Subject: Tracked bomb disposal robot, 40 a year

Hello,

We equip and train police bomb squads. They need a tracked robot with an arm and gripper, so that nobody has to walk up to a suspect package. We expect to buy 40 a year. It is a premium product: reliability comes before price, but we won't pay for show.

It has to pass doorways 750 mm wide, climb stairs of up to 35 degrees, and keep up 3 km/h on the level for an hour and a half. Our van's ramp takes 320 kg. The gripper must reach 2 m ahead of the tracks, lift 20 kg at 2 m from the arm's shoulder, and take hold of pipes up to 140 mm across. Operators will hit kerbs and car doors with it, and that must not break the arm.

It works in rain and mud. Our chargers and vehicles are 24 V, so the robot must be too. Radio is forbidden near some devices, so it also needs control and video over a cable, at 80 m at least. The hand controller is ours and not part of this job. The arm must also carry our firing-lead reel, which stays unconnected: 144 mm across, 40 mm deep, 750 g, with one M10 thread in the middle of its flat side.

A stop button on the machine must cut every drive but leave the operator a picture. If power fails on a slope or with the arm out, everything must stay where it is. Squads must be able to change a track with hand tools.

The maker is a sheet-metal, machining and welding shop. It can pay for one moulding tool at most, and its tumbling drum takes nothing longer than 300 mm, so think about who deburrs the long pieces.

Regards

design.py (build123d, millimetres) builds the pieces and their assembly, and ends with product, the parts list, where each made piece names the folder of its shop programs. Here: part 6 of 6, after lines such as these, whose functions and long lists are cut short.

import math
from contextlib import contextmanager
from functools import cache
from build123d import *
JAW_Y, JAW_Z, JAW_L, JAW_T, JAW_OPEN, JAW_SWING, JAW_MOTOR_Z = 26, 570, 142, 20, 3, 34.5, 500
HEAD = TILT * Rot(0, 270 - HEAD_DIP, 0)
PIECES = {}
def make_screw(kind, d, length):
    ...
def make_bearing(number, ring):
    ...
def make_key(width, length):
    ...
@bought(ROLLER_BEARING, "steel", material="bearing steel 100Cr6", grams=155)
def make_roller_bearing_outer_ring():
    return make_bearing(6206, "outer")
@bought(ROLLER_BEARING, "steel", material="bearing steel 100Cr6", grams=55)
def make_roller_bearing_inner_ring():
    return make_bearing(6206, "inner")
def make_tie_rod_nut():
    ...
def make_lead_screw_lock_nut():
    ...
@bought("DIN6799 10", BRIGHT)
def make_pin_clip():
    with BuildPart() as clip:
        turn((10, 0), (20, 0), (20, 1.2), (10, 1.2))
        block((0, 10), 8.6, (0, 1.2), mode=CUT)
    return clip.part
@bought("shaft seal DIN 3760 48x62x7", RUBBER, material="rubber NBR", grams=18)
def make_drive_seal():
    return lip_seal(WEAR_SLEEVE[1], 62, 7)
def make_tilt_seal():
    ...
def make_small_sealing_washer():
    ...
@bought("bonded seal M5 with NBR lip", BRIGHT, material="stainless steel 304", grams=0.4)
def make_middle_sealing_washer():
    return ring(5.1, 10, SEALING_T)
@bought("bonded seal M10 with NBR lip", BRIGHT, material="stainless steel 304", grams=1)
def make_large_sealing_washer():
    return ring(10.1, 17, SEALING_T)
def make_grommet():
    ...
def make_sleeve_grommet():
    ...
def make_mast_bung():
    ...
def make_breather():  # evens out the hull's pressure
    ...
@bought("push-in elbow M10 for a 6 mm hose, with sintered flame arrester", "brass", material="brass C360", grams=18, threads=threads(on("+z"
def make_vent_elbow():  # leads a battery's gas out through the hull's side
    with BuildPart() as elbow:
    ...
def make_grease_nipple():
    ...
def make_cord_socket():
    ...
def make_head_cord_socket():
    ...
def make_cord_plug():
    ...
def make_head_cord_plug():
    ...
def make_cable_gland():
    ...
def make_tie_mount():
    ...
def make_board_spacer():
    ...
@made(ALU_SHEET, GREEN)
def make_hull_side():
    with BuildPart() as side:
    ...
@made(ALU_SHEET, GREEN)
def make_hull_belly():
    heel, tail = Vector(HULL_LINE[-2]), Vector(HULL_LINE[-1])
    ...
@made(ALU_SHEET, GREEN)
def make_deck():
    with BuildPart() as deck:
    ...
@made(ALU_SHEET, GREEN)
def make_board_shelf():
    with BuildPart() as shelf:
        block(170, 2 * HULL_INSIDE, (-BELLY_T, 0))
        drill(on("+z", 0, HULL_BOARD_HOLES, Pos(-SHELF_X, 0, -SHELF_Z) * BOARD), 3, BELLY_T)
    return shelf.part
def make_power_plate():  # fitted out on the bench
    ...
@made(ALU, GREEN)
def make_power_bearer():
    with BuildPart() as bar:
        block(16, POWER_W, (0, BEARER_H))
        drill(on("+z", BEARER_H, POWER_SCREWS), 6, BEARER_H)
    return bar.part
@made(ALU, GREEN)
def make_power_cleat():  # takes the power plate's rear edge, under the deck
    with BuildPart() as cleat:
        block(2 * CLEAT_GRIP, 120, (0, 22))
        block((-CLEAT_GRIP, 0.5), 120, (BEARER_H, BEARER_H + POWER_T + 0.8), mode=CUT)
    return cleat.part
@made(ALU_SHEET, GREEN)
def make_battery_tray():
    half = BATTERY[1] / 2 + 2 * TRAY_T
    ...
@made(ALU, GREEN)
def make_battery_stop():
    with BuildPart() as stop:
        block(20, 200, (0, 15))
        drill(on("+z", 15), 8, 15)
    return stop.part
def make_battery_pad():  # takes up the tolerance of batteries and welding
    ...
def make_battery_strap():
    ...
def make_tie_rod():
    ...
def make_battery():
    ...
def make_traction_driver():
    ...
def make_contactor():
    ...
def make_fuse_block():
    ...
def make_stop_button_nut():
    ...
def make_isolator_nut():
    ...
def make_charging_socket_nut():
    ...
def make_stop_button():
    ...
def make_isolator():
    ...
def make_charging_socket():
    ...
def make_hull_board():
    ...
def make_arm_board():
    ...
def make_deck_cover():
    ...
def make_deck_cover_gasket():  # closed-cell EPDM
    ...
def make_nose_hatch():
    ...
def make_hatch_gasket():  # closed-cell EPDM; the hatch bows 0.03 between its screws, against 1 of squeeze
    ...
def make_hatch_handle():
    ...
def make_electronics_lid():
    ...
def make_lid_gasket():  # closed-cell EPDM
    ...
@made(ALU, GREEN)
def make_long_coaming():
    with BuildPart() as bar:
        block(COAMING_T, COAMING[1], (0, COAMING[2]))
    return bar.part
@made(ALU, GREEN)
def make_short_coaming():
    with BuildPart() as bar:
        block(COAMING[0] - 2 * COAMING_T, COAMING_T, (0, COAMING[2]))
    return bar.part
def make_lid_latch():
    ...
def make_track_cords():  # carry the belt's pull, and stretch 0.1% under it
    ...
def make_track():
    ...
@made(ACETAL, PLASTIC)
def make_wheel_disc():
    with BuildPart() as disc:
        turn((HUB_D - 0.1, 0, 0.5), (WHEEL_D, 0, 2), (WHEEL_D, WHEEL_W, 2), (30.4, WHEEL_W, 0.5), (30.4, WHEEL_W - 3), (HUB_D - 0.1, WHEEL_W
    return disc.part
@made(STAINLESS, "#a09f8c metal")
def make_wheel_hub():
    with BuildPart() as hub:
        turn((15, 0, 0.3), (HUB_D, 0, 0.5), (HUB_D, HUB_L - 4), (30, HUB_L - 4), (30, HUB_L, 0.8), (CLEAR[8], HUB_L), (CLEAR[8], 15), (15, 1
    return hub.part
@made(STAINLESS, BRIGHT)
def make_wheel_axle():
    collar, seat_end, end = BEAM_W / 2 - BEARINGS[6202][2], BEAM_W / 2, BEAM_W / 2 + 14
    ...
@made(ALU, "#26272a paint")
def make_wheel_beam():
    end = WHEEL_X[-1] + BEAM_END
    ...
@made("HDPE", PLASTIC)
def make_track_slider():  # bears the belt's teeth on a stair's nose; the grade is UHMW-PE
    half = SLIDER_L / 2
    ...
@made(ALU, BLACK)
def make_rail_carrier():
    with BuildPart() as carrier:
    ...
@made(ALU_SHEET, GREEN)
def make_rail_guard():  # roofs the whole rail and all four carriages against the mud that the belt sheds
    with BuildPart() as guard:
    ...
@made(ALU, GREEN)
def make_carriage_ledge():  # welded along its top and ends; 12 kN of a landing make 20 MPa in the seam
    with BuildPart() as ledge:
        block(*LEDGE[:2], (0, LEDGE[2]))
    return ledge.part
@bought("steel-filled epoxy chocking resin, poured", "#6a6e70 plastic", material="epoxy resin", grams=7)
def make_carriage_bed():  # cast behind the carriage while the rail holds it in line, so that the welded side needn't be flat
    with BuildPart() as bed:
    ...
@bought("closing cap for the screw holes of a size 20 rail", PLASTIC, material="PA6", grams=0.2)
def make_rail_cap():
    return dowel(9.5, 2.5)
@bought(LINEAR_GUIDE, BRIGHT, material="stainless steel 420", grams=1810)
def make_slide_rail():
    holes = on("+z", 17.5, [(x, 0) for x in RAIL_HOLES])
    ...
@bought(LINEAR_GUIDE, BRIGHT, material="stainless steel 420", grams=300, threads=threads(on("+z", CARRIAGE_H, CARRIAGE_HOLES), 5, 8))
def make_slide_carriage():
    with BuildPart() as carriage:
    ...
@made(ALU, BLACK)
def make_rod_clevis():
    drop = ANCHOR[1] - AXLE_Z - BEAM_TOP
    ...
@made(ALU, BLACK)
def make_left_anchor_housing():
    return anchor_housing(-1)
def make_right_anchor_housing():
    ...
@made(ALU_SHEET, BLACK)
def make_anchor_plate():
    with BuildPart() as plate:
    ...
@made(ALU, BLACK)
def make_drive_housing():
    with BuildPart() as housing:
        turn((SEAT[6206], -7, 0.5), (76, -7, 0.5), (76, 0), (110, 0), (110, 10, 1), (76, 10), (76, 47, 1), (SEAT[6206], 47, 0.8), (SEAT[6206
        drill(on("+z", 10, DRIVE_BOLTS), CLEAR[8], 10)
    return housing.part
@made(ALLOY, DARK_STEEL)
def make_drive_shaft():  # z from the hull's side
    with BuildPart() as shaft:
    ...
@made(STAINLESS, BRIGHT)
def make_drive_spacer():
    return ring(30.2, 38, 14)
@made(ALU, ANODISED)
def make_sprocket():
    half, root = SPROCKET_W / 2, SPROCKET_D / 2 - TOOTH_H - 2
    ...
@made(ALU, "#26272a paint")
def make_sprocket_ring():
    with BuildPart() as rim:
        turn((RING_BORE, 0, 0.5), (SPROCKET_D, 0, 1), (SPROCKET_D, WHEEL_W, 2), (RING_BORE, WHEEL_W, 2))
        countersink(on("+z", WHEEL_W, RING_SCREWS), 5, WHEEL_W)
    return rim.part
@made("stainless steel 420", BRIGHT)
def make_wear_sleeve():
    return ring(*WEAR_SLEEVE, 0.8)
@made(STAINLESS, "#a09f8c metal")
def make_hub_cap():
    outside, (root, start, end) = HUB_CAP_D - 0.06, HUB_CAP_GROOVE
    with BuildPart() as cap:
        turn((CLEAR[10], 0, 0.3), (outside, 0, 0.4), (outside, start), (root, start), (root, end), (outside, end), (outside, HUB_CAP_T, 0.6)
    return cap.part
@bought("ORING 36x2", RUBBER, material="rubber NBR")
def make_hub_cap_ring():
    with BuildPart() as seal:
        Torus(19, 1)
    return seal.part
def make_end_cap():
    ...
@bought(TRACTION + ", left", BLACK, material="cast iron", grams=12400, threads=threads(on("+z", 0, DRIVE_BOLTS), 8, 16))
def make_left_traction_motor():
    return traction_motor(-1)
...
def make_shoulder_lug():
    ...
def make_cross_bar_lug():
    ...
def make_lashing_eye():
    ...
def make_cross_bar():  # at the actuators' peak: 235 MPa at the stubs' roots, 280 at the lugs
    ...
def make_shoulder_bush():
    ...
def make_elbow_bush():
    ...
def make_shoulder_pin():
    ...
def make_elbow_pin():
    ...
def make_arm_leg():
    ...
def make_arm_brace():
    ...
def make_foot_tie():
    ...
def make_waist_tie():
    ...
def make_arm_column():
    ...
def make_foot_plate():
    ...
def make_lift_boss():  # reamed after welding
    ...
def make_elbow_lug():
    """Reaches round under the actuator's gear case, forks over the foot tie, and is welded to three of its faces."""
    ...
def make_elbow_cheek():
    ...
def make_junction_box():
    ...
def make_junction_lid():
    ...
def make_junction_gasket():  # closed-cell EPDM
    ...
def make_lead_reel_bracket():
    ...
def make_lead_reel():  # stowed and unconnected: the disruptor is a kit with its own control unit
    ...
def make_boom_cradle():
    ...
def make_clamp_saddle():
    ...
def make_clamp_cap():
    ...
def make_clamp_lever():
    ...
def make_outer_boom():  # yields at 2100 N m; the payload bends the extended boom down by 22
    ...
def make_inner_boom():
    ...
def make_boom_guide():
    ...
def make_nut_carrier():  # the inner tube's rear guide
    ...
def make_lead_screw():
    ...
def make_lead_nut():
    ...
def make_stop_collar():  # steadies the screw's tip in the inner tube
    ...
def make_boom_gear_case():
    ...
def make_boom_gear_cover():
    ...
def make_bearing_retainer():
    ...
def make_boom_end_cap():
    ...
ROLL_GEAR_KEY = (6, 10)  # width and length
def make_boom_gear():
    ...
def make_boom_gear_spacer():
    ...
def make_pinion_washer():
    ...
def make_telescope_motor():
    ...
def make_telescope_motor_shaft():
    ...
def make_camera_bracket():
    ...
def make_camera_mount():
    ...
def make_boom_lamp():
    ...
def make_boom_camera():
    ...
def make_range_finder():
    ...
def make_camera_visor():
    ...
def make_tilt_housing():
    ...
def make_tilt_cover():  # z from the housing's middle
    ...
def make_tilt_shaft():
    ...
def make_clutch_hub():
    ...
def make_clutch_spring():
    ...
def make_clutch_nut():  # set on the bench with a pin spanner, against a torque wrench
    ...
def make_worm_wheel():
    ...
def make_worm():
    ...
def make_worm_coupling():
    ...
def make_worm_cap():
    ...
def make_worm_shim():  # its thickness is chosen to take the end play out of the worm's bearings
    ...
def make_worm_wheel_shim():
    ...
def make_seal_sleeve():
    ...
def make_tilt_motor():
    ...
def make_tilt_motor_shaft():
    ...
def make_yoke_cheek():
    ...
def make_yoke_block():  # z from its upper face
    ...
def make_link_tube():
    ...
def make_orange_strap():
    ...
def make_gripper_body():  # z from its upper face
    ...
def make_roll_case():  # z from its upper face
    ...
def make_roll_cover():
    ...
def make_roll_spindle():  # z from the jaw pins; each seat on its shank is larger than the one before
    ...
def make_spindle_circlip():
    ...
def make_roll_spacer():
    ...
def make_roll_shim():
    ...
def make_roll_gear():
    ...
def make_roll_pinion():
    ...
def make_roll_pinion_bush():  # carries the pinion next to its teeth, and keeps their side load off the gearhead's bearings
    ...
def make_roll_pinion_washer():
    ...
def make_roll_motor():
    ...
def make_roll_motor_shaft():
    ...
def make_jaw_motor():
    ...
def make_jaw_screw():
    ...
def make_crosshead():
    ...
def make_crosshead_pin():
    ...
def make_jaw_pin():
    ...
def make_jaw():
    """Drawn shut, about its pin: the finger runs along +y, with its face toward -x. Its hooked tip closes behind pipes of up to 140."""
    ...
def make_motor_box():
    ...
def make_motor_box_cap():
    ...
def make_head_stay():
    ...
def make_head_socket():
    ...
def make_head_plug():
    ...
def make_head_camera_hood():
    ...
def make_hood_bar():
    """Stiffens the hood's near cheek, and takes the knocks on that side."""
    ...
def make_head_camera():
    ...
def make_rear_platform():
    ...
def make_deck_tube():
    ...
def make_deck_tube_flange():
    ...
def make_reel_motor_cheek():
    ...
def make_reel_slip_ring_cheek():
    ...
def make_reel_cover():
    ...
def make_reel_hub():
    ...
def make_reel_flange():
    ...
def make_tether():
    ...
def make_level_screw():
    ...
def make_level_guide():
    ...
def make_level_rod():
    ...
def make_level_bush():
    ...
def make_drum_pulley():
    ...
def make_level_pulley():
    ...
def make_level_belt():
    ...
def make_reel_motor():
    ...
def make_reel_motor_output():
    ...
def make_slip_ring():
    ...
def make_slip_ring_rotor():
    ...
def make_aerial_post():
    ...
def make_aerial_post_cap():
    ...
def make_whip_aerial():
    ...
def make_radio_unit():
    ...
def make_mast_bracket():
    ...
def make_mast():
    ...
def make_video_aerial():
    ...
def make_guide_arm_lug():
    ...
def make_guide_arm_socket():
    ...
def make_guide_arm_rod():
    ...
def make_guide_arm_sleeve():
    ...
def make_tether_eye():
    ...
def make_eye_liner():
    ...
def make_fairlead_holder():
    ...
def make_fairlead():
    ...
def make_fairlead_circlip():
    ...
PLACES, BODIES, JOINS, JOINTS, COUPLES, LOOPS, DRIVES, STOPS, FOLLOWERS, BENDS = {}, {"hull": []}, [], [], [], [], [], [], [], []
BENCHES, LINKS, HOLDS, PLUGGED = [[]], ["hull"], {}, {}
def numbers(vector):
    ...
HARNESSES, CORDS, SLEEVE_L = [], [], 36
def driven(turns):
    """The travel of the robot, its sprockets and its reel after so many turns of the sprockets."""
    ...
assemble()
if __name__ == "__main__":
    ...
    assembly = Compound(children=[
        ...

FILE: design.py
        *[place * make_end_cap() for place in PLACES["End cap"]],  # End cap
        *[place * make_screw("Button", 10, 20) for place in PLACES["Button screw M10x20"]],  # Button screw M10x20
        *[place * make_track_cords() for place in PLACES["Track cords"]],  # Track cords
        *[place * make_track() for place in PLACES["Track"]],  # Track
        *[place * make_right_anchor_housing() for place in PLACES["Right anchor housing"]],  # Right anchor housing
        *[place * make_right_idler_carrier() for place in PLACES["Right idler carrier"]],  # Right idler carrier
        *[place * make_right_traction_motor() for place in PLACES["Right traction motor"]],  # Right traction motor
        *[place * make_right_traction_output() for place in PLACES["Right traction output"]],  # Right traction output
        *[place * make_tie_mount() for place in PLACES["Tie mount"]],  # Tie mount
        *[place * make_power_plate() for place in PLACES["Power plate"]],  # Power plate
        *[place * make_traction_driver() for place in PLACES["Traction driver"]],  # Traction driver
        *[place * make_screw("Cap", 5, 10) for place in PLACES["Cap screw M5x10"]],  # Cap screw M5x10
        *[place * make_contactor() for place in PLACES["Contactor"]],  # Contactor
        *[place * make_fuse_block() for place in PLACES["Fuse block"]],  # Fuse block
        *[place * make_screw("Cap", 6, 14) for place in PLACES["Cap screw M6x14"]],  # Cap screw M6x14
        *[place * make_stop_button() for place in PLACES["Stop button"]],  # Stop button
        *[place * make_stop_button_nut() for place in PLACES["Stop button nut"]],  # Stop button nut
        *[place * make_isolator() for place in PLACES["Isolator"]],  # Isolator
        *[place * make_isolator_nut() for place in PLACES["Isolator nut"]],  # Isolator nut
        *[place * make_charging_socket() for place in PLACES["Charging socket"]],  # Charging socket
        *[place * make_charging_socket_nut() for place in PLACES["Charging socket nut"]],  # Charging socket nut
        *[place * make_board_spacer() for place in PLACES["Board spacer"]],  # Board spacer
        *[place * make_hull_board() for place in PLACES["Hull board"]],  # Hull board
        *[place * make_screw("Button", 3, 6) for place in PLACES["Button screw M3x6"]],  # Button screw M3x6
        *[place * make_battery_pad() for place in PLACES["Battery pad"]],  # Battery pad
        *[place * make_battery() for place in PLACES["Battery"]],  # Battery
        *[place * make_tie_rod() for place in PLACES["Tie rod"]],  # Tie rod
        *[place * make_battery_strap() for place in PLACES["Battery strap"]],  # Battery strap
        *[place * make_tie_rod_nut() for place in PLACES["Tie rod nut"]],  # Tie rod nut
        *[place * make_cable_gland() for place in PLACES["Cable gland"]],  # Cable gland
        *[place * make_breather() for place in PLACES["Breather"]],  # Breather
        *[place * make_rear_platform() for place in PLACES["Rear platform"]],  # Rear platform
        *[place * make_aerial_post() for place in PLACES["Aerial post"]],  # Aerial post
        *[place * make_guide_arm_lug() for place in PLACES["Guide arm lug"]],  # Guide arm lug
        *[place * make_aerial_post_cap() for place in PLACES["Aerial post cap"]],  # Aerial post cap
        *[place * make_grommet() for place in PLACES["Grommet"]],  # Grommet
        *[place * make_reel_hub() for place in PLACES["Reel hub"]],  # Reel hub
        *[place * make_reel_flange() for place in PLACES["Reel flange"]],  # Reel flange
        *[place * make_tether() for place in PLACES["Tether"]],  # Tether
        *[place * make_reel_motor_cheek() for place in PLACES["Reel motor cheek"]],  # Reel motor cheek
        *[place * make_bearing(6804, "outer") for place in PLACES["Bearing 6804 outer ring"]],  # Bearing 6804 outer ring
        *[place * make_bearing(6804, "inner") for place in PLACES["Bearing 6804 inner ring"]],  # Bearing 6804 inner ring
        *[place * make_level_bush() for place in PLACES["Level bush"]],  # Level bush
        *[place * make_drum_pulley() for place in PLACES["Drum pulley"]],  # Drum pulley
        *[place * make_level_screw() for place in PLACES["Level screw"]],  # Level screw
        *[place * make_level_guide() for place in PLACES["Level guide"]],  # Level guide

        *[place * make_level_rod() for place in PLACES["Level rod"]],  # Level rod
        *[place * make_level_pulley() for place in PLACES["Level pulley"]],  # Level pulley
        *[place * make_level_belt() for place in PLACES["Level belt"]],  # Level belt
        *[place * make_reel_slip_ring_cheek() for place in PLACES["Reel slip ring cheek"]],  # Reel slip ring cheek
        *[place * make_screw("Button", 4, 16) for place in PLACES["Button screw M4x16"]],  # Button screw M4x16
        *[place * make_key(4, 14) for place in PLACES["Key 4x14"]],  # Key 4x14
        *[place * make_reel_motor() for place in PLACES["Reel motor"]],  # Reel motor
        *[place * make_reel_motor_output() for place in PLACES["Reel motor output"]],  # Reel motor output
        *[place * make_screw("Cap", 4, 12) for place in PLACES["Cap screw M4x12"]],  # Cap screw M4x12
        *[place * make_slip_ring() for place in PLACES["Slip ring"]],  # Slip ring
        *[place * make_slip_ring_rotor() for place in PLACES["Slip ring rotor"]],  # Slip ring rotor
        *[place * make_reel_cover() for place in PLACES["Reel cover"]],  # Reel cover
        *[place * make_radio_unit() for place in PLACES["Radio unit"]],  # Radio unit
        *[place * make_deck_tube_flange() for place in PLACES["Deck tube flange"]],  # Deck tube flange
        *[place * make_deck_tube() for place in PLACES["Deck tube"]],  # Deck tube
        *[place * make_screw("Button", 5, 10) for place in PLACES["Button screw M5x10"]],  # Button screw M5x10
        *[place * make_mast_bracket() for place in PLACES["Mast bracket"]],  # Mast bracket
        *[place * make_screw("Cap", 6, 30) for place in PLACES["Cap screw M6x30"]],  # Cap screw M6x30
        *[place * make_mast() for place in PLACES["Mast"]],  # Mast
        *[place * make_mast_bung() for place in PLACES["Mast bung"]],  # Mast bung
        *[place * make_screw("Set", 6, 8) for place in PLACES["Set screw M6x8"]],  # Set screw M6x8
        *[place * make_video_aerial() for place in PLACES["Video aerial"]],  # Video aerial
        *[place * make_whip_aerial() for place in PLACES["Whip aerial"]],  # Whip aerial
        *[place * make_guide_arm_socket() for place in PLACES["Guide arm socket"]],  # Guide arm socket
        *[place * make_guide_arm_rod() for place in PLACES["Guide arm rod"]],  # Guide arm rod
        *[place * make_tether_eye() for place in PLACES["Tether eye"]],  # Tether eye
        *[place * make_eye_liner() for place in PLACES["Eye liner"]],  # Eye liner
        *[place * make_screw("Set", 5, 10) for place in PLACES["Set screw M5x10"]],  # Set screw M5x10
        *[place * make_guide_arm_sleeve() for place in PLACES["Guide arm sleeve"]],  # Guide arm sleeve
        *[place * make_screw("Set", 4, 5) for place in PLACES["Set screw M4x5"]],  # Set screw M4x5
        *[place * make_fairlead_holder() for place in PLACES["Fairlead holder"]],  # Fairlead holder
        *[place * make_screw("Set", 5, 6) for place in PLACES["Set screw M5x6"]],  # Set screw M5x6
        *[place * make_fairlead() for place in PLACES["Fairlead"]],  # Fairlead
        *[place * make_fairlead_circlip() for place in PLACES["Fairlead circlip"]],  # Fairlead circlip
        *[place * make_screw("Button", 6, 14) for place in PLACES["Button screw M6x14"]],  # Button screw M6x14
        *[place * make_screw("Button", 8, 16) for place in PLACES["Button screw M8x16"]],  # Button screw M8x16
        *[place * make_base_rail() for place in PLACES["Base rail"]],  # Base rail
        *[place * make_shoulder_lug() for place in PLACES["Shoulder lug"]],  # Shoulder lug
        *[place * make_cross_bar_lug() for place in PLACES["Cross bar lug"]],  # Cross bar lug
        *[place * make_lashing_eye() for place in PLACES["Lashing eye"]],  # Lashing eye
        *[place * make_shoulder_bush() for place in PLACES["Shoulder bush"]],  # Shoulder bush
        *[place * make_screw("Cap", 8, 20) for place in PLACES["Cap screw M8x20"]],  # Cap screw M8x20
        *[place * make_grease_nipple() for place in PLACES["Grease nipple"]],  # Grease nipple
        *[place * make_cross_bar() for place in PLACES["Cross bar"]],  # Cross bar
        *[place * make_screw("Set", 8, 10) for place in PLACES["Set screw M8x10"]],  # Set screw M8x10
        *[place * make_waist_tie() for place in PLACES["Waist tie"]],  # Waist tie
        *[place * make_arm_column() for place in PLACES["Arm column"]],  # Arm column
        *[place * make_arm_leg() for place in PLACES["Arm leg"]],  # Arm leg
        *[place * make_arm_brace() for place in PLACES["Arm brace"]],  # Arm brace
        *[place * make_lift_boss() for place in PLACES["Lift boss"]],  # Lift boss
        *[place * make_foot_plate() for place in PLACES["Foot plate"]],  # Foot plate
        *[place * make_elbow_cheek() for place in PLACES["Elbow cheek"]],  # Elbow cheek
        *[place * make_foot_tie() for place in PLACES["Foot tie"]],  # Foot tie
        *[place * make_elbow_lug() for place in PLACES["Elbow lug"]],  # Elbow lug
        *[place * make_junction_box() for place in PLACES["Junction box"]],  # Junction box
        *[place * make_lead_reel_bracket() for place in PLACES["Lead reel bracket"]],  # Lead reel bracket
        *[place * make_screw("Button", 4, 12) for place in PLACES["Button screw M4x12"]],  # Button screw M4x12
        *[place * make_lead_reel() for place in PLACES["Lead reel"]],  # Lead reel
        *[place * make_head_cord_socket() for place in PLACES["Head cord socket"]],  # Head cord socket
        *[place * make_head_cord_plug() for place in PLACES["Head cord plug"]],  # Head cord plug
        *[place * make_cord_socket() for place in PLACES["Cord socket"]],  # Cord socket
        *[place * make_cord_plug() for place in PLACES["Cord plug"]],  # Cord plug
        *[place * make_small_sealing_washer() for place in PLACES["Small sealing washer"]],  # Small sealing washer
        *[place * make_arm_board() for place in PLACES["Arm board"]],  # Arm board
        *[place * make_shoulder_pin() for place in PLACES["Shoulder pin"]],  # Shoulder pin
        *[place * make_screw("Button", 6, 6) for place in PLACES["Button screw M6x6"]],  # Button screw M6x6
        *[place * make_shoulder_actuator() for place in PLACES["Shoulder actuator"]],  # Shoulder actuator
        *[place * make_shoulder_rod() for place in PLACES["Shoulder rod"]],  # Shoulder rod
        *[place * make_long_clevis_pin() for place in PLACES["Long clevis pin"]],  # Long clevis pin
        *[place * make_boom_cradle() for place in PLACES["Boom cradle"]],  # Boom cradle
        *[place * make_elbow_bush() for place in PLACES["Elbow bush"]],  # Elbow bush
        *[place * make_clamp_saddle() for place in PLACES["Clamp saddle"]],  # Clamp saddle
        *[place * make_screw("Cap", 8, 35) for place in PLACES["Cap screw M8x35"]],  # Cap screw M8x35
        *[place * make_elbow_pin() for place in PLACES["Elbow pin"]],  # Elbow pin
        *[place * make_elbow_actuator() for place in PLACES["Elbow actuator"]],  # Elbow actuator
        *[place * make_elbow_rod() for place in PLACES["Elbow rod"]],  # Elbow rod
        *[place * make_nut_carrier() for place in PLACES["Nut carrier"]],  # Nut carrier
        *[place * make_lead_screw() for place in PLACES["Lead screw"]],  # Lead screw
        *[place * make_lead_nut() for place in PLACES["Lead nut"]],  # Lead nut
        *[place * make_screw("Cap", 4, 20) for place in PLACES["Cap screw M4x20"]],  # Cap screw M4x20
        *[place * make_stop_collar() for place in PLACES["Stop collar"]],  # Stop collar
        *[place * make_inner_boom() for place in PLACES["Inner boom"]],  # Inner boom
        *[place * make_screw("Set", 4, 8) for place in PLACES["Set screw M4x8"]],  # Set screw M4x8
        *[place * make_outer_boom() for place in PLACES["Outer boom"]],  # Outer boom
        *[place * make_boom_guide() for place in PLACES["Boom guide"]],  # Boom guide
        *[place * make_screw("Button", 3, 5) for place in PLACES["Button screw M3x5"]],  # Button screw M3x5
        *[place * make_boom_gear_case() for place in PLACES["Boom gear case"]],  # Boom gear case
        *[place * make_bearing(6002, "outer") for place in PLACES["Bearing 6002 outer ring"]],  # Bearing 6002 outer ring
        *[place * make_bearing(6002, "inner") for place in PLACES["Bearing 6002 inner ring"]],  # Bearing 6002 inner ring
        *[place * make_telescope_motor() for place in PLACES["Telescope motor"]],  # Telescope motor
        *[place * make_telescope_motor_shaft() for place in PLACES["Telescope motor shaft"]],  # Telescope motor shaft
        *[place * make_screw("Button", 6, 10) for place in PLACES["Button screw M6x10"]],  # Button screw M6x10
        *[place * make_boom_gear_spacer() for place in PLACES["Boom gear spacer"]],  # Boom gear spacer
        *[place * make_key(5, 16) for place in PLACES["Key 5x16"]],  # Key 5x16
        *[place * make_boom_gear() for place in PLACES["Boom gear"]],  # Boom gear
        *[place * make_pinion_washer() for place in PLACES["Pinion washer"]],  # Pinion washer
        *[place * make_screw("Button", 5, 12) for place in PLACES["Button screw M5x12"]],  # Button screw M5x12
        *[place * make_boom_gear_cover() for place in PLACES["Boom gear cover"]],  # Boom gear cover
        *[place * make_screw("Cap", 4, 30) for place in PLACES["Cap screw M4x30"]],  # Cap screw M4x30
        *[place * make_lead_screw_lock_nut() for place in PLACES["Lead screw lock nut"]],  # Lead screw lock nut
        *[place * make_bearing_retainer() for place in PLACES["Bearing retainer"]],  # Bearing retainer
        *[place * make_boom_end_cap() for place in PLACES["Boom end cap"]],  # Boom end cap
        *[place * make_clamp_cap() for place in PLACES["Clamp cap"]],  # Clamp cap
        *[place * make_clamp_lever() for place in PLACES["Clamp lever"]],  # Clamp lever
        *[place * make_camera_mount() for place in PLACES["Camera mount"]],  # Camera mount
        *[place * make_boom_lamp() for place in PLACES["Boom lamp"]],  # Boom lamp
        *[place * make_boom_camera() for place in PLACES["Boom camera"]],  # Boom camera
        *[place * make_screw("Cap", 6, 40) for place in PLACES["Cap screw M6x40"]],  # Cap screw M6x40
        *[place * make_camera_visor() for place in PLACES["Camera visor"]],  # Camera visor
        *[place * make_range_finder() for place in PLACES["Range finder"]],  # Range finder
        *[place * make_screw("Cap", 4, 35) for place in PLACES["Cap screw M4x35"]],  # Cap screw M4x35
        *[place * make_camera_bracket() for place in PLACES["Camera bracket"]],  # Camera bracket
        *[place * make_tilt_housing() for place in PLACES["Tilt housing"]],  # Tilt housing
        *[place * make_bearing(7203, "outer") for place in PLACES["Bearing 7203 outer ring"]],  # Bearing 7203 outer ring
        *[place * make_bearing(7203, "inner") for place in PLACES["Bearing 7203 inner ring"]],  # Bearing 7203 inner ring
        *[place * make_bearing(6005, "outer") for place in PLACES["Bearing 6005 outer ring"]],  # Bearing 6005 outer ring
        *[place * make_bearing(6005, "inner") for place in PLACES["Bearing 6005 inner ring"]],  # Bearing 6005 inner ring
        *[place * make_tilt_shaft() for place in PLACES["Tilt shaft"]],  # Tilt shaft
        *[place * make_key(8, 25) for place in PLACES["Key 8x25"]],  # Key 8x25
        *[place * make_worm_wheel() for place in PLACES["Worm wheel"]],  # Worm wheel
        *[place * make_clutch_hub() for place in PLACES["Clutch hub"]],  # Clutch hub
        *[place * make_clutch_spring() for place in PLACES["Clutch spring"]],  # Clutch spring
        *[place * make_clutch_nut() for place in PLACES["Clutch nut"]],  # Clutch nut
        *[place * make_worm_wheel_shim() for place in PLACES["Worm wheel shim"]],  # Worm wheel shim
        *[place * make_tilt_cover() for place in PLACES["Tilt cover"]],  # Tilt cover
        *[place * make_screw("Countersunk", 4, 12) for place in PLACES["Countersunk screw M4x12"]],  # Countersunk screw M4x12
        *[place * make_tilt_seal() for place in PLACES["Tilt seal"]],  # Tilt seal
        *[place * make_seal_sleeve() for place in PLACES["Seal sleeve"]],  # Seal sleeve
        *[place * make_worm() for place in PLACES["Worm"]],  # Worm
        *[place * make_bearing(7303, "outer") for place in PLACES["Bearing 7303 outer ring"]],  # Bearing 7303 outer ring
        *[place * make_bearing(7303, "inner") for place in PLACES["Bearing 7303 inner ring"]],  # Bearing 7303 inner ring
        *[place * make_worm_shim() for place in PLACES["Worm shim"]],  # Worm shim
        *[place * make_worm_cap() for place in PLACES["Worm cap"]],  # Worm cap
        *[place * make_worm_coupling() for place in PLACES["Worm coupling"]],  # Worm coupling
        *[place * make_tilt_motor() for place in PLACES["Tilt motor"]],  # Tilt motor
        *[place * make_tilt_motor_shaft() for place in PLACES["Tilt motor shaft"]],  # Tilt motor shaft
        *[place * make_screw("Countersunk", 5, 12) for place in PLACES["Countersunk screw M5x12"]],  # Countersunk screw M5x12
        *[place * make_gripper_body() for place in PLACES["Gripper body"]],  # Gripper body
        *[place * make_link_tube() for place in PLACES["Link tube"]],  # Link tube
        *[place * make_orange_strap() for place in PLACES["Orange strap"]],  # Orange strap
        *[place * make_yoke_block() for place in PLACES["Yoke block"]],  # Yoke block
        *[place * make_screw("Set", 6, 16) for place in PLACES["Set screw M6x16"]],  # Set screw M6x16
        *[place * make_roll_case() for place in PLACES["Roll case"]],  # Roll case
        *[place * make_roll_pinion_bush() for place in PLACES["Roll pinion bush"]],  # Roll pinion bush
        *[place * make_roll_motor() for place in PLACES["Roll motor"]],  # Roll motor
        *[place * make_roll_motor_shaft() for place in PLACES["Roll motor shaft"]],  # Roll motor shaft
        *[place * make_key(4, 25) for place in PLACES["Key 4x25"]],  # Key 4x25
        *[place * make_screw("Countersunk", 4, 30) for place in PLACES["Countersunk screw M4x30"]],  # Countersunk screw M4x30
        *[place * make_roll_pinion() for place in PLACES["Roll pinion"]],  # Roll pinion
        *[place * make_roll_pinion_washer() for place in PLACES["Roll pinion washer"]],  # Roll pinion washer
        *[place * make_roll_spindle() for place in PLACES["Roll spindle"]],  # Roll spindle
        *[place * make_jaw_motor() for place in PLACES["Jaw motor"]],  # Jaw motor
        *[place * make_jaw_screw() for place in PLACES["Jaw screw"]],  # Jaw screw
        *[place * make_screw("Cap", 3, 40) for place in PLACES["Cap screw M3x40"]],  # Cap screw M3x40
        *[place * make_crosshead() for place in PLACES["Crosshead"]],  # Crosshead
        *[place * make_crosshead_pin() for place in PLACES["Crosshead pin"]],  # Crosshead pin
        *[place * make_jaw() for place in PLACES["Jaw"]],  # Jaw
        *[place * make_jaw_pin() for place in PLACES["Jaw pin"]],  # Jaw pin
        *[place * make_roll_cover() for place in PLACES["Roll cover"]],  # Roll cover
        *[place * make_bearing(6810, "outer") for place in PLACES["Bearing 6810 outer ring"]],  # Bearing 6810 outer ring
        *[place * make_bearing(6810, "inner") for place in PLACES["Bearing 6810 inner ring"]],  # Bearing 6810 inner ring
        *[place * make_roll_shim() for place in PLACES["Roll shim"]],  # Roll shim
        *[place * make_key(*ROLL_GEAR_KEY) for place in PLACES["Key 6x10"]],  # Key 6x10
        *[place * make_roll_gear() for place in PLACES["Roll gear"]],  # Roll gear
        *[place * make_roll_spacer() for place in PLACES["Roll spacer"]],  # Roll spacer
        *[place * make_bearing(6809, "outer") for place in PLACES["Bearing 6809 outer ring"]],  # Bearing 6809 outer ring
        *[place * make_bearing(6809, "inner") for place in PLACES["Bearing 6809 inner ring"]],  # Bearing 6809 inner ring
        *[place * make_spindle_circlip() for place in PLACES["Spindle circlip"]],  # Spindle circlip
        *[place * make_screw("Cap", 5, 45) for place in PLACES["Cap screw M5x45"]],  # Cap screw M5x45
        *[place * make_screw("Cap", 5, 20) for place in PLACES["Cap screw M5x20"]],  # Cap screw M5x20
        *[place * make_motor_box() for place in PLACES["Motor box"]],  # Motor box
        *[place * make_sleeve_grommet() for place in PLACES["Sleeve grommet"]],  # Sleeve grommet
        *[place * make_motor_box_cap() for place in PLACES["Motor box cap"]],  # Motor box cap
        *[place * make_head_socket() for place in PLACES["Head socket"]],  # Head socket
        *[place * make_head_stay() for place in PLACES["Head stay"]],  # Head stay
        *[place * make_head_camera_hood() for place in PLACES["Head camera hood"]],  # Head camera hood
        *[place * make_head_camera() for place in PLACES["Head camera"]],  # Head camera
        *[place * make_hood_bar() for place in PLACES["Hood bar"]],  # Hood bar
        *[place * make_yoke_cheek() for place in PLACES["Yoke cheek"]],  # Yoke cheek
        *[place * make_head_plug() for place in PLACES["Head plug"]],  # Head plug
        *[place * make_junction_gasket() for place in PLACES["Junction gasket"]],  # Junction gasket
        *[place * make_junction_lid() for place in PLACES["Junction lid"]],  # Junction lid
        *[place * make_lid_gasket() for place in PLACES["Lid gasket"]],  # Lid gasket
        *[place * make_electronics_lid() for place in PLACES["Electronics lid"]],  # Electronics lid
        *[place * make_lid_latch() for place in PLACES["Lid latch"]],  # Lid latch
        *[place * make_deck_cover_gasket() for place in PLACES["Deck cover gasket"]],  # Deck cover gasket
        *[place * make_deck_cover() for place in PLACES["Deck cover"]],  # Deck cover
        *[place * make_hatch_gasket() for place in PLACES["Hatch gasket"]],  # Hatch gasket
        *[place * make_nose_hatch() for place in PLACES["Nose hatch"]],  # Nose hatch
        *[place * make_hatch_handle() for place in PLACES["Hatch handle"]],  # Hatch handle
    ])

    product = {
        "name": "Tracked bomb disposal robot",
        "yearly": 40,
        "pieces": PIECES,
        "bodies": BODIES,
        "joins": JOINS,  # all other screws have medium threadlocker too, which seals the threads through walls; gear cases and grommets have sealant
        "joints": JOINTS,
        "stops": STOPS,
        "loops": LOOPS,
        "couples": COUPLES,
        "followers": FOLLOWERS,
        "bends": BENDS,
        "drives": DRIVES,
        "tools": [{"on": "Roll spindle-1", "at": numbers((HEAD * Pos(0, 0, JAW_Z + JAW_L - 30)).position), "payload_kg": 20}],
        "harnesses": HARNESSES,  # the loop of lead at the boom's tip is kept short of the head's sweep
        "cables": CORDS,
        "order": BENCHES[0],
        "rolls": {"along": [-1, 0, 0], "wheels": []},
        "show": [
            {"move": driven(1) | {"tilt": 60, "grip": 3400}, "seconds": 1.5},
            {"move": {"shoulder": 35, "elbow": 20, "telescope": 320, "tilt": 0, "wrist roll": 90}, "seconds": 2},
            {"move": {"grip": 1000}, "seconds": 0.7},
            {"move": {"shoulder": -12, "elbow": 8, "telescope": -100, "tilt": 50, "wrist roll": -90}, "seconds": 2},
            {"move": driven(0) | {"shoulder": 0, "elbow": 0, "telescope": 0, "tilt": 0, "wrist roll": 0}, "seconds": 1.5},
        ],
        "spec": {"grams": 250000, "volts": 24},
    }
